**Hand-over after the visit: robotic mower for a garden-tool brand**

The customer sells garden tools under its own label and has them made under contract. It wants a robotic lawn mower with LiDAR, an edge trimmer and a charging dock, for owners who won't bury a boundary wire. Volume is 60,000 sets a year.

What it must do:
- Keep up to 1,400 m² mown, one full pass in two days, with 50 minutes of mowing per charge.
- Cut at least 290 mm per pass, at any height from 35 to 80 mm, set without tools.
- Leave no more than 30 mm of grass standing along a wall.
- Climb a 45 % slope.
- Weigh 20 kg at most, because one person lifts it.
- Pass a 650 mm gate and run under a bench 380 mm high.

Surroundings:
- Outdoors all season. The mower is hosed down (IPX6) and the dock stands in rain (IPX4). Parts see -20 to 75 °C.
- The dock stands on 850 x 600 mm of ground, pegged to the lawn.
- The brand's own mains adapter feeds the dock: 37.8 V, 3 A.
- A self-contained tracker of 90 x 80 x 15 mm goes in and out by hand.

Safety and looks:
- IEC 60335-2-107 applies. Anyone must be able to stop the mower with one push, and the cutters must stop when it is lifted.
- It must notice toys and animals ahead, and also notice when it touches something.
- White and dark body, with no screws visible from above.
- A dealer must be able to change the battery without opening the sealed electronics.

The contract maker is a plastics moulder with a hand assembly line. It has no plastic welding and no paint shop, so joints and colours must come about without them.

## Design

## What the brief asks of the machine

I budget 17.8 kg for the mower, which weighs 175 N. On a 45 % slope (24°) gravity pulls back with 175 x 0.41 = 72 N. Grass adds about 11 N at a rolling resistance of 7 %. The drive must push 83 N.

One pass at 0.4 m/s, with 300 mm of new grass each time, gives 0.3 x 0.4 x 3,000 s = 360 m² per charge. Four charges cover 1,400 m².

The adapter's 37.8 V is the full charge of nine lithium-ion cells in series (9 x 4.2 V). That sets a 32.4 V, 3 Ah pack rated at 96 Wh. For 50 minutes the whole mower may draw 115 W on average.

## Two discs, staggered

A single 290 mm disc would put its motor in the middle, where the height adjustment wants to be. Stacked above the motor, the lift would rise about 40 mm and meet the roof.

Two discs leave the middle free. Each has a 173 mm tip circle, and their centres lie 155 mm apart across the mower. Side by side the circles would collide, so one disc sits 90 mm further forward. The centres are then 179 mm apart and the tips pass with 5 mm to spare once the blades' play is taken up. The cut is 155 + 173 = 328 mm wide, and the paths overlap by 18 mm.

Each disc has its own 100 W motor at 3,000 rpm, which gives 0.32 N m and 27 m/s at the tips. Three hardened blades swing on shoulder screws and fold back when they hit something.

## Reaching the wall

The discs end 164 mm from the centre line, and the wheels reach 230 mm. That alone leaves a 66 mm strip. Moved out far enough to close it, the left disc would run into its wheel.

So a line trimmer sits on the left flank, ahead of the wheel. Its line reaches 352 mm from the centre, 46 mm past the hard edge of its hood and brush holder, and soft bristles screen it. A bare foot gets through those, so the hood's hard edge must reach past the line and below it. A sprung button frees the spool to draw out fresh line, and a knife trims it to 90 mm.

## Wheels that drive, wheels that follow

Two driven rear wheels steer by speed difference, and two casters carry the nose. Fixed front wheels would scrub the turf in every turn.

The tyres have a radius of 111 mm, so each wheel needs 83 x 0.111 / 2 = 4.6 N m on the slope. The bought gearmotors give 5 N m rated and 12 N m peak, and up to 0.7 m/s. Each comes sealed, with its own output bearings.

At peak torque both wheels could push 216 N. If one caster takes that at its axle, 67 mm below its lower bush, the 9.8 mm stem sees 14.5 N m, or 157 MPa. Soft C10C yields near 200 MPa, but the stem's shoulder sits right there without a radius. It needs one, and fatigue has to be worked out.

## Where the eyes go

The scanner sits over the drive axle, and the roof falls away toward the nose. The line of sight dips about 8° over the nose and meets the lawn some 2.3 m from the scanner. A low toy closer than that can be hidden, so a depth sensor and a fisheye camera look out through a window in the nose. The dome tops out at 338 mm above the lawn.

Behind them comes touch: the bumper slides 10 mm on three posts and moves a magnet under a Hall switch.

## Raising the deck through a sealed floor

The deck travels 60 mm on two 12 mm steel rods that pass up through the tub's floor in plain bushes with wipers. One rod guides. The other has 0.5 mm of play all round and only stops the deck from turning, so a small error in their spacing doesn't make them bind.

The moving mass is some 3.3 kg, or 32 N. The lead screw gives 70 N rated, and its worm gear holds the height without power.

A root that catches the lowered shield at 216 N acts 111 mm below the bushes. One rod alone would see 24 N m, or 141 MPa, under the 190 MPa at which soft 303 bar yields. Shocks, and the tub's plastic guides, are still to be worked out.

## Keeping water out without welding

All our own boards but the control panel's and the dock's sit in one PC-ABS tub of a flame-retardant grade. A lid closes it with 14 screws on a 3 mm foam ring squeezed to 2 mm. Glue would seal as well, but would end all repair.

The battery hangs below in its own box and plugs into a sealed socket. The panel, charging plates and trimmer also unplug outside the tub. Cables to the blade motors run in slack loops through grommets. There is no fan.

## Stopping it

The red key is hinged just ahead of its front edge and carries two magnets, each with its own switch, so a push anywhere trips it. Each caster drops 8 mm when the mower is lifted and takes a magnet away from its sensor. Either signal cuts drive power, and the motor boards short the windings to brake the discs. Lifted by its tail, the mower still stands on both casters, so the drive wheels need drop sensors too, and their motors a sprung mount.

## Coming home

Contacts under the belly would sit in clippings and wet grass. Ours are two plates at the roof's front corners, which meet sprung leaves in the dock's tower. A tapered guide catches the nose from about 19 mm off line. The dock's board makes the leaves live only when it finds a mower.

## Making 60,000 a year

Without paint, each colour is its own moulding: ASA for the visible shells, because it stands sunlight. The screws of roof, cowl and shell enter from below. Rims, dock base and deck shield are glass-filled polypropylene. The discs and the trimmer's cup and cap are glass-filled nylon.

Blades, carrier plate, forks and contacts are stamped. Disc hubs and the trimmer bracket are die cast. Every moulding needs draft, and most side panels are drawn outward with level lugs for upright screws.

Bought in are the motors, battery, scanner, front sensors, computer, display, bearings, brush and sealed connectors.

## Assembly and service

The tub comes first, with bushes, bumper, casters, gearmotors and lift motor. The deck is built aside and pushed up from below. Boards, lid and leak test follow, then tail, skirts and top. Axle cover, battery, rear cover, wheels and trimmer finish it.

Blades and line are reached from below. The battery comes out with four screws. Opening the tub means undoing much of that order.

## Check against the brief

- **1,400 m² in two days:** to be tested. Four charges suffice before turns and trips home.
- **50 minutes:** to be tested. The pack allows 115 W on average, and tall wet grass will draw more. If the average does too, the pack must grow.
- **290 mm cut:** met, 328 mm.
- **35 to 80 mm height:** met, 30 to 90 mm.
- **30 mm at walls:** missed at cuts under 62 mm, else to be tested. It holds while steering keeps the brush holder within 76 mm of the wall, or under 30 mm with the wider hood, and only on the left. The line stays 62 mm above the lawn whatever the deck does, so the trimmer must sit 62 - 35 = 27 mm lower and the dock's rail make room.
- **45 % slope:** torque 4.6 of 5 N m, to be tested with the sprung mounts and the wider hood, which may add 17.8 x 5 / 4.6 - 17.8 = 1.5 kg at most. Grip to be tested: even with all the weight on the driven tyres, they need a friction of 83 / 159 = 0.52. The casters' share raises that and must be calculated.
- **20 kg:** to be weighed with those additions, 17.8 kg without.
- **650 mm gate:** met, about 585 mm over the brush, and under 352 + 30 + 230 = 612 mm with the wider hood.
- **380 mm bench:** met, 338 mm.
- **IPX6 and IPX4:** to be tested. The rod wipers are the likeliest leak.
- **-20 to 75 °C:** to be tested, above all the battery and the fanless tub. Usual lithium-ion cells charge at 0 to 45 °C and work up to 60 °C, so the main board must block both beyond that. The pack also needs cells that may rest at 75 °C.
- **Dock ground:** met, 745 x 540 mm, with eight peg holes. The parked mower's trimmer overhangs it.
- **Adapter:** met, nine cells at 37.8 V and 3 A.
- **Tracker:** met, in a bay under a magnetic hatch, with about 105 x 94 x 19 mm free.
- **One push to stop, and stop when lifted:** to be tested, but missed for a lift at the tail. A push on the key's front edge, close to the hinge, needs the most force.
- **IEC 60335-2-107:** missed as drawn, since a foot reaches the trimmer's line and a lift at the tail trips no lift sensor. To be tested with the wider, lower hood and the drive wheels' drop sensors.
- **Obstacles and touch:** to be tested. The bumper is a sensor and won't absorb a full-speed blow, so speed must be capped at 0.4 m/s, which leaves (0.4 / 0.7)² = 33 % of the energy. The test must include that blow, and a touch on the hood, which stands outside the bumper and which only the main board's inertial sensor could notice. Failing that, the hood needs its own switch.
- **Hidden screws, white and dark body:** met on the mower. Some of the dock's screws show from above: the tower's must enter from below, and the contacts' need a cover.
- **Battery change:** met, four screws from below with the tub shut.
- **No welding or painting of plastics:** met, they are screwed, snapped, pressed or glued, and coloured in the mould.
- **60,000 a year:** not shown. Moulding and assembly times have yet to be added up.
- **No boundary wire:** to be tested. The scanner and cameras must hold the lawn's edge.

One more weak spot: many ribs and bosses have sharp roots, where cracks could start in a drop. They need radii.

The model that follows doesn't have these changes yet. All must be made before we release it.

design.py (build123d, millimetres) builds the pieces and their assembly, and ends with product, the parts list, where each made piece names the folder of its shop programs. Its other words: bodies: what moves as one, the first standing still; joins: how the copies of a body hold; joints: a tree, each at 0 in the pose drawn; holds_by: the pair that keeps a setting, or hand, or load; loose: taken away before the rest moves; lifted: off the floor for this move; stops: copies that meet at the end of a range; couples: gears, screws, belts and cables; rolls: how it runs on the floor; springs: their two ends; cables: drawn only; order: each copy with the way it comes from, and how far; show: about six seconds of the product at work; along: threaded on before the wire is fixed; bends: pressed aside as the other moves; in_place: wound, tied or threaded where it sits; yearly: how many are made in a year; spec: the ratings, loads, sizes and flows of such a product; drives: what moves each axis; unit: two parts of one bought reducer or screw. Part 1 of 5:

FILE: design.py
"""Twin-disc LiDAR lawn mower with edge trimmer, standing nose first on its charging dock.
x to the mower's right, y forward from the drive axle, z up from the lawn. Body mouldings share this origin."""
import math
from functools import cache

from build123d import *


WALL = 3.0  # housings
DRAFT = math.tan(math.radians(1.2))
RIB_DRAFT = math.tan(math.radians(0.6))
SLIM_DRAFT = 0.009  # half a degree, on long lugs
SHELL_WALL = 3.5  # the large mouldings
SHUT_OFF, CHEEK_LEAN = math.tan(math.radians(8)), math.tan(math.radians(4))  # lean of the short and the long edges at which a mould's parting steps
CORNER, SHELL_CORNER = WALL / 2, SHELL_WALL / 2  # radii where two walls meet; the outside of such a corner has up to one wall more
SEAM = 0.6  # gap between outer panels
PRESS, RACE_PRESS = 0.09, 0.2  # interference in moulded seats: of bushes and knurled studs, and of ball bearings
GROUND = 10  # the dock's deck, on which the wheels stand
TYRE_R = 111
AXLE_Z = GROUND + TYRE_R

# Thread-forming screws: diameter, length, head diameter, head height, pilot hole, clearance hole, boss
BIG, SMALL = (3.9, 13, 7.4, 3.2, 3.1, 4.6, 8.4), (2.9, 9.5, 5.5, 2.4, 2.3, 3.4, 6.2)

# White body, right half, from the tail round to the nose. Each station: the roof's edge (x, y), the surround's
# set-back, then the shell's top edge, shoulder crease, lip, two handles of the flank's curve, and its lower edge.
BODY = [
    ((0, -122), 2.4, (0, -128, 301), (0, -150, 294), (0, -152, 281), (0, -104, 273), (0, -106, 236), (0, -124, 213)),
    ((44, -121), 2.4, (45, -127, 301), (55, -148, 293), (55, -150, 280), (55, -103, 272), (62, -105, 236), (80, -124, 213)),
    ((69, -116), 2.4, (72, -122, 300), (90, -141, 291), (92, -143, 279), (84, -100, 271), (110, -103, 236), (145, -120, 213)),
    ((88, -101), 2.4, (93, -105, 297), (117, -119, 288), (120, -120, 276), (112, -92, 266), (150, -96, 238), (186, -104, 220)),
    ((99, -80), 2.4, (106, -81, 294), (135, -87, 282), (139, -88, 269), (143, -82, 254), (178, -81, 241), (208, -80, 231)),
    ((103, -55), 2.4, (110, -55, 291), (144, -55, 276), (151, -55, 266), (162, -55, 254), (190, -55, 250), (214, -55, 244)),
    ((108, -15), 2.4, (114, -15, 286), (151, -15, 266), (158, -15, 258), (170, -15, 253), (194, -15, 258), (214, -15, 255)),
    ((112, 25), 2.4, (119, 25, 281), (157, 25, 258), (163, 25, 250), (173, 25, 244), (195, 25, 255), (214, 25, 254)),
    ((116, 65), 2.4, (123, 65, 276), (162, 65, 252), (168, 65, 243), (180, 65, 229), (196, 65, 238), (214, 65, 239)),
    ((120, 95), 2.4, (127, 95, 272), (166, 95, 247), (172, 95, 238), (187, 95, 218), (198, 95, 216), (214, 95, 217)),
    ((122, 115), 2.4, (129, 115, 269), (169, 115, 244), (175, 115, 235), (193, 115, 211), (204, 115, 199), (214, 115, 192)),
    ((123, 127), 2.4, (130, 127, 268), (171, 127, 242), (177, 127, 233), (196, 127, 208), (209, 127, 191), (214, 127, 167)),
    ((130, 200), 2.4, (138, 200, 258), (179, 200, 232), (185, 200, 224), (202, 200, 202), (212, 200, 184), (214, 200, 162)),
    ((140, 300), 2.4, (149, 300, 244), (192, 300, 214), (198, 300, 206), (208, 300, 191), (212.5, 300, 174), (214, 300, 156)),
    ((146, 395), 2.4, (157, 395, 230), (196, 395, 204), (202, 395, 195), (210, 395, 182), (212.5, 395, 167), (214, 395, 151)),
    ((140, 426), 12, (155, 429, 227), (192, 438, 201), (197, 440, 192), (205, 443, 179), (208, 445, 164), (209, 446, 149)),
    ((137, 464), 9, (149, 470, 224), (172, 477, 199), (176, 480, 190), (181, 484, 177), (183, 486, 163), (184, 487, 148)),
    ((114, 480), 4, (121, 488, 222), (135, 501, 198), (137, 503, 189), (140, 507, 176), (141, 509, 162), (142, 510, 147)),
    ((70, 481), 4, (70, 490, 222), (70, 504, 198), (70, 507, 189), (70, 511, 176), (70, 513, 162), (70, 514, 147)),
    ((0, 481), 4, (0, 490, 222), (0, 505, 198), (0, 508, 189), (0, 512, 176), (0, 514, 162), (0, 515, 147)),
]
# On the left the wheel arch runs on as a shoulder over the trimmer: lip, handles and lower edge at those stations
LEFT_SHOULDER = {
    8: ((169, 65, 246), (179, 65, 243), (197, 65, 252), (214, 65, 250)),
    9: ((173, 95, 242), (184, 95, 240), (199, 95, 247), (214, 95, 245)),
    10: ((176, 115, 239), (186, 115, 237), (201, 115, 243), (214, 115, 241)),
    11: ((178, 127, 237), (188, 127, 235), (202, 127, 241), (214, 127, 238)),
    12: ((186, 200, 227), (196, 200, 223), (206, 200, 222), (214, 200, 218)),
    13: ((198, 300, 208), (204, 300, 202), (210, 300, 196), (214, 300, 186)),
}
TAIL_SEAM, ARCH_TOP, ARCH_END, ROOF_WIDEST = 5, 7, 11, 14  # stations
STEPS = 3  # sections from one station to the next
LEDGE_DROP, LEDGE_SCALE, LEDGE_LEAN = 8, 0.72, 0.6  # the shell's ledge under the roof
BRIDGE_Y, BRIDGE_WIDE, BRIDGE_PROUD, SPRUE_HOLE = 66, 30, 0.3, 9  # the tie across the shell's opening
GRIP_Z, GRIP_WIDE, GRIP_HIGH, GRIP_Y, GRIP_DEEP = 245, 134, 32, -96, 40
GRIP_MOUTH = ((-114, 224), (-111, 245), (-118, 266))  # where the pocket ends in the tail cover
GRIP_SCREW_X, GRIP_FEET_Y, GRIP_FOOT_Z, GRIP_FOOT_THICK = 84, (-86, -56), 210, 4
WINDOW_HALF, WINDOW_PEG, SENSOR_NOTCH = 85, (45, 471), (67, 483)  # the notch in the ledge lets the sensors stand close to the pane

# Roof: height on the centre line, and half widths of the flat centre with the fall of the side facets
ROOF_TOP, ROOF_CREST, ROOF_BEND, ROOF_SLOPE = 309, -115, 110, 0.083
ROOF_FLAT = ((-125, 52), (490, 97))
ROOF_FALL = ((-125, 0.10), (490, 0.26))
ROOF_NOSE = (112, 484)

# Dark rear cover: a barrel round the axle; half width, then radii at BARREL_ANGLES above the rearward level
BARREL_ANGLES = (-24, 0, 20, 38, 70)
BARREL = [(0, 146, 145, 151, 154, 150), (70, 146, 145, 151, 154, 150), (130, 145, 144, 150, 153, 148), (175, 141, 141, 145, 147, 143),
          (200, 137, 137, 139, 140, 138), (214, 135, 135, 135, 135, 135), (223, 129, 129, 129, 129, 129)]
ARCH_X, ARCH_R, ARCH_OPEN = 223, 135, 123
REAR_BOTTOM, REAR_PANEL_Y = 84, -139
SKIRT_STEP, SKIRT_KNEE, SKIRT_BOTTOM, SKIRT_FLARE = 116, 104, 56, 6
ARCH_SEAM_Y, SKIRT_REAR_Y, SKIRT_TIP_Y, SKIRT_TOP = -55, 134, 56, 165
WEDGE = ((218.5, 343, 100, 40, 7), (246, 304, 16, 34, 5))  # ahead of the trimmer: x, y, length, height, corner
WEDGE_RIBS = range(322, 380, 16)
REAR_PANEL = ((178, 70), (168, 150), (138, 181))  # the sunk field: half width and height
BADGES, BADGE_PITCH, BADGE_Z = 8, 28, 134  # frames of the warning signs
TAB_WIDE, TAB_THICK, TAB_HEEL, GUSSET_DEEP = 24, 3, 20, (27, 7)  # the heel bears on the tub behind the screw; the gussets at root and tip

# Roof fittings
LIDAR_Y, LIDAR_FOOT, LIDAR_RING, DOME_D, DOME_TOP = -3, 284, 328, 60, 348
COWL = [(298, -115, 47, 81, 73, 26, 4), (311, -113.5, 46, 64, 69, 26, 6), (319, -92, 44, 53, 62, 29, 10),
        (324, -65, 42, 46, 54, 33, 18), (326.5, -49, 41, 43, 45, 37, 36)]  # height, rear y and half width, front y and half width, corner radii
COWL_SCREWS = ((24, -72), (48, 36))
VENTS, VENT_PITCH, VENT_Y = 14, 8, (52, 70)
DIMPLE, DIMPLE_RAYS, DIMPLE_RADII = (1.6, 0.3), 72, range(45, 110, 5)  # ball radius and depth
STUD_X, STUD_Y, STUD_HEAD, STUD_SHANK = 8, 98, (3.2, 3), ((0, -12), (1.2, -12), (1.5, -11.5), (1.5, 0))
PANEL, PANEL_THICK = ((41, 128, 8), (47, 207, 8)), 1.6
PLINTH, PLINTH_HIGH, PLINTH_FLANK = ((44, 125, 11), (54, 264, 10)), 1, 6  # the raised field round the panel and the stop key
KEYS_X, KEYS_Y, KEY_D, DISPLAY_Y, DISPLAY = (-21, 0, 21), 149, 13, 181, (62, 27)
SWITCH_HIGH, KEY_RELIEF = 5, (19, 0.5)  # the relief leaves the keypad's membrane free to flex
MAGNET = (8, 3)
STOP_Y, STOP_WIDE, STOP_LONG, STOP_PROUD = 240, 99, 41, 10
STOP_SEAT, STOP_FLANGE, STOP_SPRING_X, STOP_SPRING_TOP, STOP_POST_TOP = 283, (2.5, 2), 40, 297, 275
STOP_PIVOT, STOP_PIN, STOP_LUG_X, STOP_LUG_WIDE = (266.4, 281.9), 3, 30, 18  # the key is hinged ahead of its face, under the roof
STOP_SWING, STOP_LEAN = 5, 1.6  # degrees; its rear wall leans forward, to swing clear of the roof
HATCH, HATCH_GRIP_Y, HATCH_GRIP_DEEP = ((52.5, 288, 7), (59, 414, 7)), 276, 10
HINGE_Y, HINGE_DEPTH, HINGE_PIN, HATCH_OPEN, CATCH_Y = 403, 6.3, 6, 110, 302  # two magnets hold it shut
ROOF_SCREWS, ROOF_BOSS = ((88, -68), (106, 140), (122, 360)), 12
TRAY_Z, TRAY, TRAY_SCREWS = 264, ((64, 87, 8), (64, 271, 8)), ((54, 104), (55, 200))
BAY_Z, BAY, BAY_SCREWS = 251, ((78, 271, 8), (78, 424, 8)), ((68, 284), (69, 386))
TRAY_WALL, PANEL_BOARD_Z, DAM_Y = 2.5, 273.4, 213.4  # behind the dam the tray is sealed; rain that passes the stop key drains ahead of it
TRAY_CORNER = TRAY_WALL / 2
TRAY_SEAL, TRAY_GAP, TRAY_GROMMET = (3.6, 2), 1.35, (34, 103)  # width and thickness of closed-cell foam, squeezed by a third
# A magnet near each end of the stop key passes its own switch behind the dam: +14 mT up, off after 2 mm. Wherever the key is pressed, both drop 4
HALL_Y, KEY_MAGNET, KEY_MAGNET_X = 210, (217.6, 277.9), 26
CONTACT_X, CONTACT_Y, CONTACT_WIDE, CONTACT_Z, CONTACT_TOP, CONTACT_THICK = 147, 445, 26, 221, 254, 1.2
CONTACT_SCREW_X, CONTACT_PITCH = 127, 16

# Sealed chassis
TUB = ((132, -114, 26), (132, 112, 20), (150, 146, 20), (150, 442, 20), (114, 476, 20))
FLOOR_Z, RIM_Z, FLANGE, SEAL_GAP, LID_TOP = 140, 188, 13, 2, 207
FLOOR_TOP, LID_Z, SIDE_WALL = FLOOR_Z + SHELL_WALL, RIM_Z + SEAL_GAP, TUB[2][0] - 2.6
SEAL, SEAL_THICK = (-3.4, 2.6), 3  # its edges from the tub's outline; closed-cell foam, squeezed by a third
LID_SCREWS = ((70, -122), (140, -70), (140, 60), (158, 205), (158, 310), (158, 420), (70, 484))
WING = ((196, 136, 8), (196, 412, 8))
SHELL_SCREWS, ARCH_LUG = ((155, -34, 242), (180, 178, 208), (177, 365, 200)), (10, 7)  # x, y, top of the tower; width and heel of the wheel arch's lug, which the rear screw clamps
ARCH_SEAT = (*SHELL_SCREWS[0][:2], SHELL_SCREWS[0][2] + TAB_THICK)
SKIRT_SCREWS, SKIRT_TAB_Z = ((186, 201), (186, 285), (186, 398)), 147
REAR_SCREWS = ((108, -101, FLOOR_Z), (30, -122, RIM_Z - 14))
COVER_SCREWS, COVER_R, COVER_HALF = ((20, 51), (119, 51), (20, -51), (119, -51)), 45, 161
BATTERY, BATTERY_AT, BATTERY_SCREWS, BOX_BOTTOM = (140, 42, 59), (7, -83), ((89, -71), (89, -95)), 75  # nine 18650 cells: five and four end to end, the protection board in the tenth place
PAD, PAD_CORNER = (90, 36, 5), 4
FLOOR_GROMMETS = ((12, 31), (-12, 31))
BATTERY_SOCKET, PANEL_SOCKET, CHARGER_SOCKET, TRIMMER_SOCKET_Z = (67, BATTERY_AT[1]), (92, 290), (84, 404), 159
BULKHEAD, BULKHEAD_HOLE, BULKHEAD_FLANGE, BULKHEAD_NOSE, PLUG = (16, 12), 16.5, (21, 2.5), (14, 9), (18, 30)  # sealed sockets with an M16 x 1.5 shank: diameters and lengths
BOARD_HUMP, HUMP_TOP = ((60, -90, 10), (60, -46, 6), (120, -46, 10), (120, 136, 10)), 220  # room in the lid for the mated plugs and their cables' bends
LOOP_WELLS, LOOP_R, LOOP_TOP = ((-90, 220), (90, 150)), 18, 172  # take up the slack of the blade motors' cables
FLOOR_RIBS_Y, FLOOR_RIB_TOP = (72, 284), FLOOR_TOP + 6
LOOM_D, LEAD_D, LEAD_PITCH = 6, 2.4, 1.3  # sheathed cables with 0.75 mm2 power cores; the charging leads, and how far each lies off their way
BATTERY_LEAD_D, PANEL_CABLE_D, XT60_PITCH = 3.6, 4, 7.2  # 2.5 mm2 in silicone
GROMMET_HOLE, VENT_HOLE, VENT_AT, SOUNDER_AT = 18, 12, (-60, 340), (-20, -66)  # a cable's plug passes the hole, and the split grommet then closes it
GROMMET_SQUEEZE = 0.14  # of its wall
GASKET_THICK, GASKET_SEAT = 1.5, 1  # closed-cell foam, squeezed by a third
SENSOR_Y, SENSOR_Z, LENS_Z, LENS_Y = 455, 226, 17, (13, 20.5)  # the lenses' height and ends, from the sensors' feet
DEPTH_SENSOR, CAMERA = (-30, 64, 20, ((-14, 16), (14, 12))), (23, 30, 9, ((0, 18),))  # x, width, half pitch of the screws, lenses
BOOT_BORE = 0.93  # of the lens barrels, over which the boot is stretched
BOOT_SPREAD = 19  # the camera's funnel opens this much further to each side, to clear the fisheye's field
LIDAR_PITCH = (36, 48)  # the scanner's four M3 holes
COMPUTER_AT, COMPUTER, COMPUTER_Z = (98, 342), (76, 96), 152
COMPUTER_REAR, COMPUTER_FRONT, COMPUTER_PORT_Z = COMPUTER_AT[1] - 37, COMPUTER_AT[1] + 37, COMPUTER_Z + 7

# Boards: size, screw holes, places
BOARD_THICK, BOARD_CORNER = 1.6, 3
MAIN_BOARD, MAIN_HOLES, MAIN_AT = (120, 150), ((-54, -69), (54, -69), (54, 69), (-54, 69), (-54, -12), (54, -12)), (0, -24, 166)
MOTOR_BOARD, MOTOR_HOLES = (56, 90), ((-23, -40), (23, -40), (23, 40), (-23, 40))
MOTOR_BOARDS_AT = ((95, -1, 166), (-95, -1, 166), (20, 345, 152), (-44, 345, 152), (-108, 345, 152))
PANEL_BOARD, PANEL_HOLES, PANEL_BOARD_Y = (64, 90), ((-26, -39), (26, -39), (26, 3), (-26, 3), (13, 39), (-13, 39)), 167
HALL_BOARD, HALL_HOLES, HALL_AT, LIFT_SENSOR_Z = (44, 28), ((-17, 0), (17, 0)), (0, 452, 152), 183  # one over the bumper's magnet, one over each caster's
DOCK_BOARD, DOCK_BOARD_HOLES, DOCK_BOARD_AT = (64, 38), ((-27, 0), (27, 0)), (62, 551, 39)  # hangs under the front rail
PANEL_AT = (0, PANEL_BOARD_Y, PANEL_BOARD_Z)
MICRO_FIT, JST, XT60, VH_PITCH = 10, 8, 11, 3.96  # heights of the sockets, in which the cables end; pitch of the charger's
LOOM_TOP, FRONT_TOP = 204, 190  # heights of the cables under the lid's hump and under its ribs, with room for the mated plugs: 17.5 high, the battery's 24
MAIN_PLUGS = {"battery": (36, -56), "thermistor": (54, -58), "charger": (38, 48), "right wheel": (48, 4), "left wheel": (-48, 4), "right disc": (-8, 64), "left disc": (-23, 64), "trimmer": (-38, 64),
              "lift": (9, 64), "panel": (33, 64), "computer": (17, 48), "bumper": (1, 46), "left caster": (-15, 44), "right caster": (26, 38), "sounder": (22, 6)}
MOTOR_PLUGS, PANEL_PLUGS = {"link": (0, -36), "motor": (0, 36)}, {"link": (8, -37), "display": (-4, 27), "rain": (-13, -37)}
HALL_PLUG, DOCK_PLUGS = (0, -7.5), {"supply": (17, 12), "contacts": (-17, 12)}
DOCK_PITCHES = {"supply": VH_PITCH, "contacts": 3}  # JST VH and Molex Micro-Fit 3.0, so that the two cannot be swapped

# Drive wheels; heights count outward from the tyre's middle
WHEEL_X, TYRE_HALF, RIM_R, TREAD_R, LUGS = 190, 25, 96, 101, 18
DISH_Z, HUB_Z = 21.5, (-24, 4)
TRIM_R, TRIM_FACE, TRIM_WINDOW, TRIM_SCREW_R = 86, 36, ((40, 16.5), (66, 13.5)), 63
CAP_R, CAP_TOP, CAP_SEAT_R, CAP_SHOULDER = 39, 40, 26, 29
TYRE_SLOT, TYRE_SLOT_R = (14, 3, 1.5), 94
HOOK_R, HOOK_WIDE = 23, 8
SHAFT_AF, TYRE_KEY = 12, (3, 2)  # the gear motor's hexagon, and width and height of the keys that drive the tyre
GEAR_D, GEAR_X, MOTOR_FEET = 52, (30, 158), ((92, 35), (122, 35), (92, -35), (122, -35))

# Casters; heights count from the ground
CASTER_AT, CASTER_R, CASTER_HALF, TRAIL = (110, 420), 55, 24, 28  # they swivel 5 clear of the dock's rails
FORK_Z, FORK_THICK, FORK_HALF = 2 * CASTER_R + 5, 3, 27
FORK_SIDE = ((-16, FORK_Z - 8, 6), (-TRAIL - 11, CASTER_R + 8, 8), (-TRAIL - 11, CASTER_R - 12, 8), (11 - TRAIL, CASTER_R - 12, 8), (16, FORK_Z - 8, 6))  # a leg: y, z, corner
STEM_D, STEM_SEAT, STEM_HOLE, CASTER_DROP = 10, 9.8, 10.2, 8  # a caster drops when the mower is lifted, and takes its magnet away from the Hall board
STEM_BUSH, STEM_BUSHES, STEM_TOWER_R = (10.05, 12, 18), (FORK_Z + 7, FORK_Z + 39), 10  # bore, outside and flange; the flanges' faces
STEM_GROOVE, STEM_TOP = (8, STEM_BUSHES[1] + CASTER_DROP - 0.05, STEM_BUSHES[1] + CASTER_DROP + 1.05), STEM_BUSHES[1] + CASTER_DROP + 4  # DIN6799 8
STEM_PROFILE = ((0, FORK_Z), (4.6, FORK_Z), (5, FORK_Z + 0.4), (5, FORK_Z + FORK_THICK), (7.4, FORK_Z + FORK_THICK), (7.4, STEM_BUSHES[0]), (STEM_SEAT / 2, STEM_BUSHES[0]),
                (STEM_SEAT / 2, STEM_TOP - 0.6), (4.3, STEM_TOP), (0, STEM_TOP))
AXLE_HOLE, AXLE_GROOVE = 8.2, (7, -61.3, -60.3)  # BEARING 608 and DIN6799 7
AXLE_SHANK, AXLE_HEAD = ((0, -63.6), (3.4, -63.6), (3.97, -63), (3.97, 0)), ((6.5, 0), (6.5, 2.5), (6, 3), (0, 3))

# Cutting deck, drawn at 60 mm cutting height
BLADE_Z, LIFT = GROUND + 60, 30
DISCS, DISC_R, PIVOT_R = ((-77.5, 140), (77.5, 230)), 70, 60
BLADE, BLADE_TAIL, BLADE_HOLE, BLADE_BEVEL = (36, 18, 0.8), 10, 7.2, 15
BLADE_REACH, BLADE_SHOULDER, BLADE_THREAD = BLADE[0] - BLADE_TAIL, 1.5, 8
BLADE_SCREW_HEAD, BLADE_SCREW_SOCKET, BLADE_SCREW_RELIEF = ((5.2, 0), (5.2, 1.4), (3.8, 2.6), (0, 2.6)), (3, 1.6), (3, -2.6, -BLADE_SHOULDER)
HUB_SEAT, HUB_SCREW_R = 11, 13  # the seat lies above the blades
HUB_HIGH, HUB_FLANGE, HUB_BORE = 12, 6, (8.04, 3.02)
# The shield's wall follows the left disc round its rear, keeps 10 from the trimmer's line, and reaches 8 below the blades
SHIELD = ((158, 66, 10), (158, 114, 0), (170.5, 128, 0), (170.5, 298, 20), (128, 330, 20), (-128, 330, 20), (-162, 298, 20), (-162, 190, 0), (-170.5, 152, 0), (-170.5, 47, 93), (-42, 47, 30), (-20, 66, 30))
SHIELD_Z, GUARD_Z, SHIELD_MOUTHS = BLADE_Z + 26, BLADE_Z - 8, ((-112, 112, 320, 350), (-4, 112, 50, 80))  # grass enters at the front, and clippings leave at the rear
CARRIER, CARRIER_THICK, CARRIER_CORNER = (250, 180), 2.5, 20
DECK_Z = SHIELD_Z + WALL + CARRIER_THICK
CUTTER_D, CUTTER_LONG, CUTTER_SCREW_R, WELL_R, WELL_TOP = 70, 52, 26, 40, 190
LIFT_AT, RODS, ROD_D, YOKE_Z = (0, 185), ((45, 145), (-45, 225)), 12, 216
BUSHES = ((12.1, 14), (13, 15))  # bore and outside: the first rod guides, the second floats by 0.5 and only keeps the deck from turning
ROD_CHAMFER, ROD_THREAD, ROD_HOLE, ROD_SPIGOT = 0.6, 15, 20, (9, 2.2)
KEEPER_R, SHIELD_SCREWS = 12.8, ((-113, 107), (113, 263), (55, 105), (-55, 265))
BUSH_TOP, BUSH_LONG, LIFT_FOOT, LIFT_FEET_X, LEAD, NUT_SCREW_R = 180, 10, 152, 21, 2, 8.5  # Tr8x2 screw

# Bumper
BUMPER_HALF, BUMPER_GAP, BUMPER_TRAVEL = 188, 2, 10
BUMPER_RIBS, BUMPER_RIB_END = (26, 66), (1, 10)  # x of the deep and the shallow pair; thickness and depth at the rear post. They keep the tongue stiff from post to post, so that a low blow slides it
TONGUE, TONGUE_Z, TONGUE_TIP = ((512, 190), (440, 190), (342, 136)), FLOOR_Z - 2.4, 1.4  # it slides under the tub: y and width; middle; thickness at its end
BUMPER_POSTS, BUMPER_PLAY = ((80, 456), (-80, 456), (0, 356)), (0.3, 0.3, 3)  # struck at a corner it swings about the far post, and still moves its magnet by 2.4
BUMPER_SPRING, BUMPER_WASHER, BUMPER_MAGNET = (46, 127, 464, 503), 20, (0, HALL_AT[1] - 7)  # the spring: x, z, from y, to y
NOSE_NOTCH = (22, 71)  # half width and top; the dock's guide enters it

# Edge trimmer
TRIMMER, LINE_R, LINE_Z, HEAD_R, HEAD_Z = (-262, 200), 90, 72, 32, (58, 65, 96)
BRACKET_Z, TRIMMER_MOTOR_Z, TRIMMER_SCREW_R = FLOOR_Z - SHELL_WALL, 108, 17
BRACKET_SCREWS, HOOD_SCREWS = ((-186, 150), (-186, 250), (-139, 200), (-139, 250)), ((-250, 143, 192), (-242, 246, 168))
BRUSH_SCREWS, BRUSH_PILOT, TRIMMER_CABLE_Y = ((-276, 146), (-266, 250)), 3.3, 226
LINE_D, EYELET, EYELET_PRESS = 1.6, (3, 5, 8), 0.05  # the eyelet's bore, outside and flange; the flange lies inside, and spinning presses it home
SPOOL_Z, SPOOL_R, SPOOL_CORE, SPOOL_TEETH = (HEAD_Z[1] + 0.2, 85), 27, 10.4, (8, 23.5, 2.4)  # the teeth: number, inner radius, height
BUTTON_X, BUTTON_WIDE, BUTTON_Z, BUTTON_TRAVEL = (15.5, 36.5), (12, 7.4, 5), (87.8, 92.8), 4  # the line's release: widths of its slide, its head and its tooth
BUTTON_SPRING_AT = (7.3, 21, 90.6)  # from x, to x, z
KNIFE, KNIFE_TOE, KNIFE_BEVEL, KNIFE_FOOT, KNIFE_ANGLE = (72, 20, 1.2), (16, 4), 25, 13, 14  # cuts the line to its radius
HOOD_BASE = ((-229, 60), (-221, 322), (-243, 315), (-272, 282), (-295, 228), (-300, 170), (-289, 100), (-268, 60))
HOOD_HUMP = ((-232, 113), (-226, 304), (-256, 286), (-277, 258), (-290, 222), (-295, 182), (-292, 145), (-285, 113))
HOOD_Z, HOOD_FALL = (142, 156, 201), 0.28
BRISTLE_TIPS, BRISTLE_Z, TUFTS = ((-262, 358), (-311, 322), (-344, 250), (-353, 170), (-345, 90), (-326, 42)), (135, 104), 50
BRUSH_GAP = 33  # the tuft that is missing where its two halves meet

# Dock
DOCK = ((270, -163, 45), (270, 207, 14), (216, 300, 50), (216, 582, 6))
DOCK_PLATE, DOCK_EDGE, DOCK_RAMP_Y, RAIL_Z = 8.5, 2.6, -70, 52
RAIL = ((196, 521, 70), (196, 232, 40), (229, 172, 8), (232, 157, 4), (268.5, 157, 8), (268.5, 206.5, 13), (214.5, 299.5, 51), (214.5, 580.5, 5))
GRIP_RIBS, GRIP_RIB_X, GRIP_RIB_PITCH, GRIP_TEETH = range(-8, 6), 90, 19, (6, 126, 21)  # counted from the axle; the teeth: number, first, pitch
ANCHORS = ((176, -82), (140, 150), (140, 300), (60, 480))
TOWER, TOWER_TOP, TOWER_DRAFT = ((208, 402, 60), (208, 572, 5), (152, 572, 5), (152, 470, 16)), 292, 0.014
TOWER_SIDE = ((527, RAIL_Z), (520, 207), (497, 240))  # the legs' rear edge
TOWER_BEVEL, CHEEK_X, BRIDGE_Z = ((529, 292), (573, 231)), 165, 281
LINER_X, LINER_SCREWS, LINER_TOWER, FOOT_SCREWS = 180, (468, 486), 272, (540, 560)
FOOT, FOOT_THICK, FOOT_HOLES = ((150.5, 528), (150.5, 571), (134, 564, 4), (134, 536, 4)), 5, ((141.5, 540), (141.5, 560))  # the flange inside each leg
LINER_WEB = (14, 170)  # the webs: x and top
LEAF_THICK, LEAF_WIDE, LEAF_AT, LEAF_HOLES, LEAF_PRELOAD = 0.8, 12, (508, 249), (-6, 6), 4  # y and z of its root; 5 N on the plate
GUIDE, GUIDE_TOP = ((2.5, 452, 2), (22, 505, 20), (22, 546, 4)), 66  # centres the nose to 1 mm from 20 mm off
BUFFER_Y, BUFFER_TOP = (524.5, 542), 92  # trips the bumper 2 mm past home
LATCH_Y, LATCH_HIGH, LATCH_GROOVES = (537, 558), 36, (9, 15, 21)
SOCKET_AT, SOCKET_D, SOCKET_HOLE, SOCKET_GRIP, LEAD_HOLE, DRAIN_AT = (120, 28), 12, 12.5, 4.2, 6, (0, 225)


def between(table, at):
    """The value that a table of (place, value) has at a place."""
    (a, u), (b, v) = next((pair for pair in zip(table, table[1:]) if at <= pair[1][0]), table[-2:])
    return u + (v - u) * (at - a) / (b - a)


def both(points):
    """Points on the right, and their twins on the left."""
    return [(s * p[0], *p[1:]) for p in points for s in (1, -1)]


def closed(half):
    """A whole outline from its right half."""
    return [*half, *((-p[0], *p[1:]) for p in reversed(half))]


def ring(count, radius, start=0.0):
    return [(radius * math.cos(a := math.radians(start + 360 * k / count)), radius * math.sin(a)) for k in range(count)]


def oblong(x, y, wide, long, r):
    return [(x + wide / 2, y - long / 2, r), (x + wide / 2, y + long / 2, r), (x - wide / 2, y + long / 2, r), (x - wide / 2, y - long / 2, r)]


def contour(corners, z=0.0, inset=0.0):
    """A closed wire through corners (x, y, radius), anticlockwise, moved inward by inset."""
    edges, ends = [], []
    for k, corner in enumerate(corners):
        before, here, after = (Vector(p[0], p[1], z) for p in (corners[k - 1], corner, corners[(k + 1) % len(corners)]))
        u, v = (here - before).normalized(), (after - here).normalized()
        turn = math.atan2(u.cross(v).Z, u.dot(v))
        inward = Vector(-u.Y - v.Y, u.X + v.X).normalized()
        here += inward * inset / math.cos(turn / 2)
        if len(corner) < 3 or not corner[2]:
            ends.append((here, None, here))
            continue
        r = max(corner[2] - math.copysign(1, turn) * inset, 0.5)
        leg, rise = r * abs(math.tan(turn / 2)), r * (1 / math.cos(turn / 2) - 1)
        ends.append((here - u * leg, here + inward * math.copysign(rise, turn), here + v * leg))
    for (a, middle, b), following in zip(ends, ends[1:] + ends[:1]):
        if middle is not None:
            edges.append(Edge.make_three_point_arc(a, middle, b))
        edges.append(Edge.make_line(b, following[0]))
    return Wire(edges)


def sketch(corners, z=0.0, inset=0.0, on=Plane.XY):
    """An outline at a height over a plane, facing as the plane does."""
    face = Face(contour(corners, z, inset))
    return on * (face if face.normal_at().Z > 0 else -face)


def sketches(corners, levels, on=Plane.XY):
    """One outline at levels (height, inset), for a loft."""
    return [on * Face(contour(corners, z, inset)) for z, inset in levels]


def tapering(corners, root, tip, inset=0.0, draft=DRAFT, on=Plane.XY):
    """The two sketches of a wall that narrows from its root to its tip."""
    return sketches(corners, [(root, inset), (tip, inset + abs(tip - root) * draft)], on)


def half_section(profile, x=0.0, y=0.0):
    """The sketch of a round piece, from (radius, height) corners."""
    return Face(Wire.make_polygon([(x + r, y, z) for r, z in profile]))


def stack(corners, levels, on=Plane.XY):
    return Solid.make_loft([on * contour(corners, z, inset) for z, inset in levels], ruled=True)


def drafted(*taper, **more):
    return Solid.make_loft([face.outer_wire() for face in tapering(*taper, **more)], ruled=True)


def prism(corners, z0, z1, inset=0.0, on=Plane.XY):
    return Solid.extrude(sketch(corners, z0, inset, on), on.z_dir * (z1 - z0))


def block(x0, x1, y0, y1, z0, z1):
    return Solid.make_box(x1 - x0, y1 - y0, z1 - z0, Plane((x0, y0, z0)))


def turned(profile, x=0.0, y=0.0, on=Plane.XY, angle=360):
    return on * Solid.revolve(half_section(profile, x, y), angle, Axis((x, y, 0), (0, 0, 1)))


def pin(x, y, d, z0, z1, on=Plane.XY):
    return on * Solid.make_cylinder(d / 2, abs(z1 - z0), Plane((x, y, min(z0, z1))))


def peg(x, y, d, root, tip, draft=RIB_DRAFT, on=Plane.XY):
    """A round boss or core, d across at its tip."""
    return turned([(0, root), (d / 2 + abs(tip - root) * draft, root), (d / 2, tip), (0, tip)], x, y, on)


def pilot(x, y, mouth, end, screw=BIG, on=Plane.XY):
    """A cored hole for a thread-forming screw."""
    return peg(x, y, screw[4] + 0.1 - 2 * abs(end - mouth) * RIB_DRAFT, mouth, end, on=on)


def rib(a, b, root, tip, thick=1.6, on=Plane.XY):
    """A drafted rib from a to b, thick at its tip."""
    across = Vector(a[1] - b[1], b[0] - a[0]).normalized() * thick / 2
    corners = [(p[0] + s * across.X, p[1] + s * across.Y) for p, s in ((a, -1), (b, -1), (b, 1), (a, 1))]
    return stack(corners, [(root, -abs(tip - root) * RIB_DRAFT), (tip, 0)], on)


def rounded(solid, radius, end=(0, 0, 1)):
    """A body or a room, rounded along the rim of the face that looks toward its end."""
    return solid.fillet(radius, max(solid.faces(), key=lambda face: face.normal_at().dot(Vector(end))).edges())


def inside_corners(shape):
    """The edges at which two faces meet in a sharp hollow corner."""
    sides = {}
    for face in shape.faces():
        for edge in face.edges():
            sides.setdefault(edge, []).append((face.normal_at(edge @ 0.5), edge % 0.5))
    return [edge for edge, ((normal, way), *others) in sides.items() if others and normal.cross(others[0][0]).dot(way) < -0.2]


def blended(radius, first, *more):
    """Bodies or rooms run into one, with a radius where they meet."""
    whole = first.fuse(*more)
    return whole.fillet(radius, inside_corners(whole))


def smooth(rows, steps=STEPS):
    """More rows between the given ones, on curves that never overshoot them."""
    gaps = [math.dist(a, b) for a, b in zip(rows, rows[1:])]
    rates = [[(v - u) / h for u, v in zip(a, b)] for a, b, h in zip(rows, rows[1:], gaps)]
    slopes = [rates[0], *([2 * p * q / (p + q) if p * q > 0 else 0 for p, q in zip(a, b)] for a, b in zip(rates, rates[1:])), rates[-1]]
    out = [[(1 + 2 * t) * (1 - t) ** 2 * a + t * (1 - t) ** 2 * h * p + t * t * (3 - 2 * t) * b + t * t * (t - 1) * h * q
            for a, b, p, q in zip(rows[k], rows[k + 1], slopes[k], slopes[k + 1])]
           for k, h in enumerate(gaps) for t in (i / steps for i in range(steps))]
    return [*out, list(rows[-1])]


def lining(net, wall):
    """The inner face of a skin: each of its sections moved inward by the wall."""
    out = []
    for j, section in enumerate(net):
        before, after = net[max(j - 1, 0)], net[min(j + 1, len(net) - 1)]
        row = []
        for i, point in enumerate(section):
            along = after[i] - before[i] if abs(point.X) > 1e-6 else Vector(after[i].X - before[i].X, 0, 0)
            normals = [along.cross(section[k + 1] - section[k]).normalized() for k in (i - 1, i) if 0 <= k < len(section) - 1]
            mean = (normals[0] + normals[-1]).normalized()
            row.append(point + mean * wall / max(mean.dot(normals[0]), 0.6))
        if max(p.Y for p in section) - min(p.Y for p in section) < 1e-6:
            row = [on_section(section, i, p) for i, p in enumerate(row)]
        out.append(row)
    return out


def on_section(section, i, point):
    """An inner point brought back into the plane of a section that stands square to y."""
    step = point - section[i]
    flat = Vector(step.X, 0, step.Z)
    return section[i] + flat * (step.length / flat.length) ** 2


def skin(outer, inner, spans, clip=(0, 1)):
    """A wall lofted through sections; spans names the points that make up each of its faces."""
    def side(points):
        return [(Edge.make_bezier(*points[a:b + 1]) if b > a + 1 else Edge.make_line(points[a], points[b])).trim(*clip) for a, b in spans]

    wires = []
    for out, inn in zip(map(side, outer), map(side, inner)):
        wires.append(Wire([*out, Edge.make_line(out[-1] @ 1, inn[-1] @ 1), *inn[::-1], Edge.make_line(inn[0] @ 0, out[0] @ 0)]))
    return Solid.make_loft(wires)


def paired(half):
    return half.fuse(half.mirror(Plane.YZ))


def roof_z(y, x=0.0):
    """Height of the roof's top face."""
    bent = min(max(y - ROOF_CREST, 0), ROOF_BEND - ROOF_CREST)
    centre = ROOF_TOP - ROOF_SLOPE * (bent ** 2 / (2 * (ROOF_BEND - ROOF_CREST)) + max(y - ROOF_BEND, 0))
    return centre - max(abs(x) - between(ROOF_FLAT, y), 0) * between(ROOF_FALL, y)


@cache
def stations(left=False):
    """Close sections of the body: the roof's edge, the set-back, the inward direction and the shell's six points."""
    table = [(*s[:4], *LEFT_SHOULDER[k]) if left and k in LEFT_SHOULDER else s for k, s in enumerate(BODY)]
    rows = [(*s[0], s[1], *(v for p in s[2:] for v in p)) for s in table]
    twin = lambda row: [-v if k % 3 == 0 else v for k, v in enumerate(row)]
    rows = smooth([twin(rows[1]), *rows, twin(rows[-2])])[STEPS:-STEPS]
    out = []
    for j, row in enumerate(rows):
        before, after = rows[max(j - 1, 0)], rows[min(j + 1, len(rows) - 1)]
        inward = Vector(before[4] - after[4], after[3] - before[3]).normalized()
        if TAIL_SEAM * STEPS <= j <= ROOF_WIDEST * STEPS:
            row[4::3], inward = [row[4]] * 6, Vector(-1, 0)
        elif not row[3]:
            inward = Vector(0, math.copysign(1, inward.Y))
        out.append((Vector(*row[:2]), row[2], inward, [Vector(*row[k:k + 3]) for k in range(3, 21, 3)]))
    return out


def drawn_in(point, scale):
    """A point of the roof's outline, moved toward the middle of the opening."""
    straight = min(max(point.Y, BODY[TAIL_SEAM][0][1]), BODY[ROOF_WIDEST][0][1])
    return Vector(point.X * scale, straight + (point.Y - straight) * scale, point.Z)


def ledge_z(y):
    return between([(s[3][0].Y, s[3][0].Z) for s in stations()], y) - LEDGE_DROP


@cache
def body_net(left=False):
    """Outer and inner sections of the white body, from the ledge under the roof down to the dark panels."""
    net = []
    for _, _, inward, (top, crease, *flank) in stations(left):
        foot = top + inward - Vector(0, 0, LEDGE_DROP)
        crown = (top + crease) / 2 + Vector(0, 0, 0.2 * (top.Z - crease.Z))
        net.append([drawn_in(foot, LEDGE_SCALE), foot, top, crown, crease, *flank])
    inner = lining(net, SHELL_WALL)
    for row, (brink, *_), (_, _, inward, _) in zip(inner, net, stations(left)):
        row[0] = Vector(brink.X, brink.Y, row[0].Z)  # the ledge's free edge is upright, so that the mould parts along its foot all round
        row[1] = Vector(row[2].X, row[2].Y, row[1].Z) + inward * LEDGE_LEAN  # draft of the groove under the top edge
    return net, inner


def twins(net):
    return [[Vector(-p.X, p.Y, p.Z) for p in section] for section in net]


def tail_net():
    """Outer and inner sections from the left seam round the tail to the right one."""
    return [twins(net[TAIL_SEAM * STEPS:0:-1]) + net[:TAIL_SEAM * STEPS + 1] for net in body_net()]


def shell_skins():
    spans = [(0, 1), (1, 2), (2, 4), (4, 5), (5, 8)]
    seam, arch = TAIL_SEAM * STEPS, ARCH_END * STEPS
    return [skin(*tail_net(), spans[:-1]), skin(*(twins(net[seam:]) for net in body_net(True)), spans),
            skin(*(net[seam:arch + 1] for net in body_net()), spans), skin(*(net[arch:] for net in body_net()), spans)]


@cache
def skirt_skin(left=False):
    """The dark band below the shell on the right, or the left one mirrored, from the wheel arch to the middle of the nose."""
    edge = [Vector(outer[-1].X, outer[-1].Y, min(outer[-1].Z, inner[-1].Z) - SEAM) for outer, inner in zip(*body_net(left))]
    edge = edge[(ARCH_TOP if left else ARCH_END) * STEPS + (0 if left else 1):]
    edge = [edge[0] + Vector(0, -back, back * 0.07) for back in (() if left else (48, 24))] + edge
    net = []
    for j, p in enumerate(edge):
        way = edge[min(j + 1, len(edge) - 1)] - edge[max(j - 1, 0)]
        flare = (Vector(way.Y, -way.X).normalized() if p.X else Vector(0, 1)) * SKIRT_FLARE
        net.append([p, Vector(p.X, p.Y, SKIRT_STEP), Vector(p.X, p.Y, SKIRT_KNEE) + flare, Vector(p.X, p.Y, SKIRT_BOTTOM) + flare])
    return skin(net, lining(net, WALL), [(0, 1), (1, 2), (2, 3)])


def barrel(wall):
    """The rear cover's body, or the room inside it."""
    rows = smooth([(-r[0], *r[1:]) for r in BARREL[:0:-1]] + BARREL)
    wires = []
    for x, *radii in rows:
        x *= 1 - wall / ARCH_X
        arc = [Vector(x, -(r - wall) * math.cos(a := math.radians(angle)), AXLE_Z + (r - wall) * math.sin(a)) for r, angle in zip(radii, BARREL_ANGLES)]
        *arc, centre = (Vector(p.X * (1 + (p.Y - ARCH_SEAM_Y) * RIB_DRAFT / 200), p.Y, p.Z) for p in (*arc, Vector(x, 10 * wall, AXLE_Z)))  # draft of the ends
        wires.append(Wire([Edge.make_spline(arc, parameters=list(BARREL_ANGLES)), Edge.make_line(arc[-1], centre), Edge.make_line(centre, arc[0])]))
    return Solid.make_loft(wires)


def roof_slab(top, bottom):
    """The layer between two depths under the roof's top face."""
    wires = []
    for y in range(-130, 500, 25):
        across = (-165, -between(ROOF_FLAT, y), between(ROOF_FLAT, y), 165)
        wires.append(Wire.make_polygon([(x, y, roof_z(y, x) - top) for x in across] + [(x, y, roof_z(y, x) - bottom) for x in across[::-1]]))
    return Solid.make_loft(wires)


def roof_plan():
    side = [s[0] for s in stations()[:ROOF_WIDEST * STEPS + 1]]
    points = [Vector(-p.X, p.Y) for p in side[:0:-1]] + side
    nose = [points[-1], Vector(*ROOF_NOSE), Vector(-ROOF_NOSE[0], ROOF_NOSE[1]), points[0]]
    return Face(Wire([Edge.make_spline(points), *(Edge.make_line(a, b) for a, b in zip(nose, nose[1:]))]))


@cache
def surround_net():
    """Sections of the dark band between shell and roof, right half, with its flange under the roof."""
    net = []
    for edge, back, inward, (top, *_) in stations():
        brow = edge + inward * 1.5
        under = [Vector(p.X, p.Y, roof_z(p.Y, p.X) - WALL - 0.3) for p in (drawn_in(brow, LEDGE_SCALE), brow)]
        net.append([*under, top + inward * back - Vector(0, 0, LEDGE_DROP - 0.4)])
    return net, [[a, b, Vector(c.X, c.Y, row[2].Z)] for (a, b, c), row in zip(lining(net, TRAY_WALL), net)]


def boss_to(wall, x, y, tip, screw=BIG, on=Plane.XY):
    """A boss from its tip up into a sculpted wall, and its blind pilot hole."""
    hits = sorted(wall.find_intersection_points(Axis(on.from_local_coords((x, y, tip)), on.z_dir)), key=lambda h: on.to_local_coords(h[0]).Z)
    inside, normal = next(h for h in hits if on.to_local_coords(h[0]).Z > tip)
    root = on.to_local_coords(inside).Z
    boss = peg(x, y, screw[6], root + 12, tip, on=on).split(Plane(inside - normal * 1.3, z_dir=normal), Keep.TOP)
    return boss, pilot(x, y, tip, root - 0.5, screw, on)


def tower(x, y, root, top, wall=WALL, screw=BIG):
    """A hollow tower on a plate whose underside is at root: its body, and the room for the screw that goes up through it."""
    room = screw[2] + 1.4
    return (peg(x, y, room + 4.4, root + wall / 2, top),
            turned([(0, root - 3), (room / 2 + (top - root) * RIB_DRAFT, root - 3), (room / 2, top - WALL), (screw[5] / 2, top - WALL), (screw[5] / 2, top + 1), (0, top + 1)], x, y))

def post(x, y, root, tip, screw=BIG):
    """A long post under a plate whose top is at root: its body, and its pilot hole, cored wider from the plate."""
    step = tip + screw[1]
    return (turned([(0, tip), (screw[6] / 2, tip), (screw[6] / 2 + 0.2, step - 3), (screw[6] / 2 + 1, step + 1), (screw[6] / 2 + 1.6, root - 1), (0, root - 1)], x, y),
            turned([(0, tip - 1), (screw[4] / 2 - 0.08, tip - 1), (screw[4] / 2 + 0.08, step), (screw[4] / 2 + 1.2, step + 2), (screw[4] / 2 + 1.8, root + 1), (0, root + 1)], x, y))


def tab(root, tip, screw_at, on, gussets=False, wide=TAB_WIDE):
    """A level lug along a side mould's pull, with a gusset under each edge; heights in the plane count along the pull."""
    lug = stack(oblong(0, 0, wide, TAB_THICK, 0), [(root, -(root - screw_at) * SLIM_DRAFT), (tip, (screw_at - tip) * SLIM_DRAFT)], on)
    webs = [Solid.make_loft([on * contour(oblong(u, -deep / 2, thick, deep, 0), z) for z, deep, thick in ((root, GUSSET_DEEP[0], 2.4), (tip + 1, GUSSET_DEEP[1], 1.5))], ruled=True)
            for u in (TAB_WIDE / 2 - 2, 2 - TAB_WIDE / 2)]
    return lug.fuse(*webs) if gussets else lug


def tab_holes(screws):
    """Holes in lugs whose tops lie at (x, y, z)."""
    return [pin(x, y, BIG[5], z - TAB_THICK - 2, z + 1.5) for x, y, z in screws]


def flatted(d, flat, z0, z1):
    """A shaft or bore with one flat."""
    return pin(0, 0, d, z0, z1).cut(block(flat, d, -d, d, z0 - 1, z1 + 1))


def hood_wire(points, z, inset, fall=0.0):
    """The trimmer hood's outline: straight along the mower and at the rear, a curve outside; it falls toward the nose."""
    corners = [p - Vector(0, 0, fall * (p.Y - TRIMMER[1])) for p in (edge @ 0 for edge in contour(points, z, inset).edges())]
    return Wire([Edge.make_line(corners[0], corners[1]), Edge.make_spline(corners[1:], parameters=list(range(len(corners) - 1))), Edge.make_line(corners[-1], corners[0])])


def flank(x, y=0.0, z=0.0):
    """Outlines in (y, z), pushed along x."""
    return Plane((x, y, z), x_dir=(0, 1, 0), z_dir=(1, 0, 0))


def rearward(x=0.0, z=0.0):
    """Outlines in (x, z), pushed toward the tail."""
    return Plane((x, 0, z), x_dir=(1, 0, 0), z_dir=(0, -1, 0))


CUT = Mode.SUBTRACT
AXLE, SIDE, REAR = flank(0, 0, AXLE_Z), flank(0), rearward()
ROOF = Plane((0, ROOF_BEND, roof_z(ROOF_BEND)), x_dir=(1, 0, 0), z_dir=(0, ROOF_SLOPE, 1))  # the flat of the roof


def on_roof(y, depth=0.0):
    """The place of a fitting that lies flush in the flat of the roof."""
    return Plane((0, y, roof_z(y)), ROOF.x_dir, ROOF.z_dir).offset(-depth).location


# ---------------------------------------------------------------- outer panels
def roof_boss_tip(x, y):
    return round(roof_z(y, x) - WALL - ROOF_BOSS)


def make_shell(sprue_hole=True):
    with BuildPart() as shell:
        add(shell_skins())
        bosses, pilots = zip(*(boss_to(shell.part, x, y, top) for x, y, top in both([ARCH_SEAT, *SHELL_SCREWS[1:]])))
        add(bosses)
        add(pilots, mode=CUT)
        # tie across the opening
        z = ledge_z(BRIDGE_Y)
        fall, half = ledge_z(BRIDGE_Y + 1) - z, BRIDGE_WIDE / 2
        section = closed([(half - 0.5, -SHELL_WALL - 0.5), (half, -SHELL_WALL / 2), (half - 0.5, BRIDGE_PROUD)])
        extrude(sketch([(BRIDGE_Y + u, z + fall * u + v) for u, v in section], -96, on=SIDE), 192)
        x, y = SENSOR_NOTCH
        loft(tapering(oblong(0, y - 20, 2 * x, 40, 6), 220, 205, draft=0.05), ruled=True, mode=CUT)
        if sprue_hole:
            with Locations((0, BRIDGE_Y, z)):
                Hole(SPRUE_HOLE / 2, 9)
        # towers for the roof's screws, and seats of the charging plates
        towers, rooms = zip(*(tower(x, y, ledge_z(y) - SHELL_WALL, roof_boss_tip(x, y), SHELL_WALL) for x, y in both(ROOF_SCREWS)))
        add(towers)
        add(rooms, mode=CUT)
        seats = both([(CONTACT_SCREW_X, CONTACT_Y + s * CONTACT_PITCH / 2) for s in (1, -1)])
        add([peg(x, y, SMALL[6] + 1, ledge_z(y) - 1.5, CONTACT_Z) for x, y in seats])
        add([peg(x, y, SMALL[6], ledge_z(y) - 2, CONTACT_Z - 10) for x, y in seats])
        add([pilot(x, y, CONTACT_Z, CONTACT_Z - 11, SMALL) for x, y in seats], mode=CUT)
    return shell.part


GRIP_POCKET = oblong(0, GRIP_Z, GRIP_WIDE, GRIP_HIGH, 5)


def make_tail_cover():
    with BuildPart() as tail:
        add(skin(*tail_net(), [(5, 8)], (0.006, 0.992)))
        add(block(-230, 230, ARCH_SEAM_Y - SEAM, 0, 0, 400), mode=CUT)
        bosses, pilots = zip(*(boss_to(tail.part, x, GRIP_Z, -GRIP_Y, SMALL, REAR) for x in (GRIP_SCREW_X, -GRIP_SCREW_X)))
        add(bosses)
        loft(sketches(GRIP_POCKET, [(-GRIP_Y, -3), (140, -2.2)], REAR), ruled=True, mode=CUT)
        add(pilots, mode=CUT)
    return tail.part


def grip_feet(side):
    """The screws' places on the upper (1) or lower (-1) face of the grip's tapering feet."""
    return both([(GRIP_SCREW_X, y, GRIP_FOOT_Z + side * (GRIP_FOOT_THICK / 2 - (y - GRIP_FEET_Y[0]) * SLIM_DRAFT)) for y in GRIP_FEET_Y])


def grip_holes():
    return [pin(x, y, BIG[5], z - 4, z + GRIP_FOOT_THICK + 1) for x, y, z in grip_feet(-1)]


def make_grip(holes=True):
    plate, high = -GRIP_Y, GRIP_Z + GRIP_HIGH / 2 + 8 - LID_TOP - 0.3
    with BuildPart() as grip:
        extrude(sketch(oblong(0, LID_TOP + 0.3 + high / 2, 2 * GRIP_SCREW_X + 32, high, 2), plate - WALL, on=REAR), WALL)
        add(rounded(drafted(GRIP_POCKET, plate - 1, plate - GRIP_DEEP, -WALL, on=REAR), CORNER + WALL, (0, 1, 0)))
        loft(sketches(GRIP_POCKET, [(plate - 1, -2.5), (plate + 25, -2.2)], REAR), ruled=True)
        fillet(inside_corners(grip.part), CORNER)
        for s in (1, -1):  # feet, and webs up to the pocket
            foot = oblong(s * (GRIP_SCREW_X - 5), GRIP_FOOT_Z, 28, GRIP_FOOT_THICK, 0)
            loft(sketches(foot, [(-y, (y - GRIP_FEET_Y[0]) * SLIM_DRAFT) for y in (1 - plate, GRIP_FEET_Y[1] + 8)], REAR), ruled=True)
            add(rib((s * (GRIP_WIDE / 2 + 1), GRIP_FOOT_Z), (s * (GRIP_WIDE / 2 + 1), GRIP_Z - GRIP_HIGH / 2 + 3), plate - 1, plate - GRIP_DEEP + CORNER + WALL + 0.5, 2, REAR))
        fillet([edge for edge in inside_corners(grip.part) if 1 < edge.center().Z - GRIP_FOOT_Z < GRIP_FOOT_THICK], CORNER)
        add(rounded(stack(GRIP_POCKET, [(plate + 26, -0.3), (plate - GRIP_DEEP + WALL, 0.6)], REAR), CORNER, (0, 1, 0)), mode=CUT)
        extrude(sketch([(-140, GRIP_MOUTH[0][1]), *GRIP_MOUTH, (-140, GRIP_MOUTH[-1][1])], -GRIP_WIDE, on=SIDE), 2 * GRIP_WIDE, mode=CUT)
        with Locations(*(rearward(x, GRIP_Z).offset(plate) for x in (GRIP_SCREW_X, -GRIP_SCREW_X))):
            Hole(SMALL[5] / 2, WALL + 1)
        if holes:
            add(grip_holes(), mode=CUT)
    return grip.part


def make_rear_cover(holes=True):
    edge = [s[3][-1] for s in stations()[:TAIL_SEAM * STEPS + 1]]
    field = closed([(x, z, 0 if z < REAR_BOTTOM else 25) for x, z in REAR_PANEL])
    top = [Vector(-p.X, p.Z - 2.2) for p in edge[:0:-1]] + [Vector(p.X, p.Z - 2.2) for p in edge]
    lid = [top[-1], Vector(top[-1].X + 1, 300), Vector(top[0].X - 1, 300), top[0]]
    above = Face(Wire([Edge.make_spline(top), *(Edge.make_line(a, b) for a, b in zip(lid, lid[1:]))]))
    with BuildPart() as cover:
        add(barrel(0) & block(-230, 230, -200, ARCH_SEAM_Y - SEAM, REAR_BOTTOM, 400))
        loft(sketches(field, [(-REAR_PANEL_Y, 6), (-REAR_PANEL_Y + 12, -10)], REAR), ruled=True, mode=CUT)
        add(barrel(WALL).cut(stack(field, [(-REAR_PANEL_Y - WALL, 5), (-REAR_PANEL_Y + 9, -11)], REAR)), mode=CUT)
        with Locations(AXLE):
            Hole(ARCH_OPEN, ARCH_X + 7)
        add(Solid.extrude(REAR * above, (0, -200, 0)), mode=CUT)
        add([stack(oblong((k - (BADGES - 1) / 2) * BADGE_PITCH, BADGE_Z, BADGE_PITCH - 3, 28, 4), [(-REAR_PANEL_Y - 0.4, 0.4), (-REAR_PANEL_Y + 0.4, -0.4)], REAR)
             for k in range(BADGES)], mode=CUT)
        add([tab(-REAR_PANEL_Y - 1.5, -y - 7, -y, rearward(x, z - TAB_THICK / 2)) for x, y, z in both(REAR_SCREWS)])
        if holes:
            add(tab_holes(both(REAR_SCREWS)), mode=CUT)
    return cover.part


SKIRT_SEATS = [(x, y, SKIRT_TAB_Z) for x, y in SKIRT_SCREWS]


def skirt(left, holes):
    """A side skirt with its wheel arch, as it lies on the right. The arch parts from the rear cover at the tail seam."""
    inner = BODY[ARCH_END][-1][0]
    band = [(ARCH_OPEN - 1, inner - 2.2), (ARCH_OPEN - 1, ARCH_X), (ARCH_R - 6, ARCH_X), (ARCH_R + 2, inner - 2.2)]
    opening = [(10, 200), (ARCH_OPEN - 0.2, 200), (ARCH_OPEN + 0.2, ARCH_X), (10, ARCH_X)]
    room = [(10, 200), (10, ARCH_X - WALL), (ARCH_R - 7.5, ARCH_X - WALL), (ARCH_R + 0.4, inner - 3.5), (ARCH_R + 0.6, 200)]
    under_shell = block(200, inner + SEAM, -200, SKIRT_TIP_Y - 0.3, 0, 400) if left else block(200, inner + SEAM, -200, 200, SKIRT_TOP - 0.3, 400)
    room_end = AXLE.rotated((7.3, 0, 0))
    drafted_end = Plane(room_end.origin + Vector(inner - WALL, 0, 0), z_dir=room_end.y_dir - room_end.z_dir * SHUT_OFF)
    with BuildPart() as panel:
        add(skirt_skin(left))
        add([block(-1, BUMPER_HALF + BUMPER_GAP, 0, 600, 0, 300), block(200, 230, 0, SKIRT_TIP_Y, 0, 300)], mode=CUT)
        if not left:
            extrude(sketch([(0, 0), (SKIRT_REAR_Y + 4, 0), (ARCH_OPEN - 2, AXLE_Z + 18), (0, AXLE_Z + 18)], 200, on=SIDE), 30, mode=CUT)
        add(turned(band, on=AXLE.rotated((6, 0, 0)), angle=115).cut(block(0, 230, -200, ARCH_SEAM_Y, 0, 400)))
        add([under_shell, turned(opening, on=AXLE.rotated((-10, 0, 0)), angle=140), turned(room, on=AXLE.rotated((6, 0, 0)), angle=120).split(drafted_end, Keep.TOP)], mode=CUT)
        if left:
            # opening for the trimmer's bracket, cable and line, and the wedge that leads into its hood
            low, high, front = LINE_Z + 8, HOOD_Z[0] + 1, BRACKET_SCREWS[1][1] + 16
            extrude(sketch([(0, 0), (TRIMMER[1] + LINE_R - 2, 0), (TRIMMER[1] + LINE_R - 2, low), (front, low), (front, high),
                       *((TRIMMER_CABLE_Y + u, high + v) for u, v in ((9, 0), (6, 14), (-6, 14), (-9, 0))), (0, high)], 205, on=SIDE), 25, mode=CUT)
            wedge = lambda w: Solid.make_loft([SIDE * contour(oblong(y + w / 2, 80, long - w, high - 2 * w, r), x - w) for x, y, long, high, r in WEDGE], ruled=True)
            add([wedge(0), *(wedge(-1.2) & rib((y, 50), (y, 110), inner, 250, 1.6, SIDE) for y in WEDGE_RIBS)])
            add(wedge(WALL), mode=CUT)
        add([tab(inner - 1.5, x - TAB_HEEL, x, flank(0, y, z - TAB_THICK / 2), not left or y > BRACKET_SCREWS[1][1]) for x, y, z in SKIRT_SEATS])
        x, y, z = ARCH_SEAT  # the lug over the tyre that holds the arch's end
        add(tab(ARCH_X - WALL + 0.2, x - ARCH_LUG[1], x, flank(0, y, z - TAB_THICK / 2), wide=ARCH_LUG[0]))
        if holes:
            add(tab_holes([*SKIRT_SEATS, ARCH_SEAT]), mode=CUT)
    return panel.part


def make_right_skirt(holes=True):
    return skirt(False, holes)


def make_left_skirt(holes=True):
    with BuildPart() as panel:
        add(skirt(True, holes).mirror(Plane.YZ))
    return panel.part


def tongue_thick(y):
    return TONGUE_TIP + 2 * (y - TONGUE[-1][0]) * SLIM_DRAFT


def tongue_gap(y):
    """Heights of the washer and the collar between which the bumper's tongue slides at a post."""
    return [TONGUE_Z + s * (tongue_thick(y + BUMPER_TRAVEL / 2) / 2 + 0.25) for s in (-1, 1)]


def bumper_holes():
    """The slots in which the bumper slides and swings, the windows for its springs' seats, and its magnet's seat."""
    x, _, seat, _ = BUMPER_SPRING
    plans = [oblong(u, v + BUMPER_TRAVEL / 2, BIG[6] + 2 * play, BIG[6] + 0.2 + BUMPER_TRAVEL, 4.2) for (u, v), play in zip(BUMPER_POSTS, BUMPER_PLAY)]
    plans += [oblong(u, seat + 3 + BUMPER_TRAVEL / 2, 18, 13 + BUMPER_TRAVEL, 1) for u in (x, -x)]
    return [*(prism(plan, FLOOR_Z - 6, FLOOR_Z + 2) for plan in plans), pin(*BUMPER_MAGNET, MAGNET[0] + 0.1, FLOOR_Z - 6, FLOOR_Z + 2)]
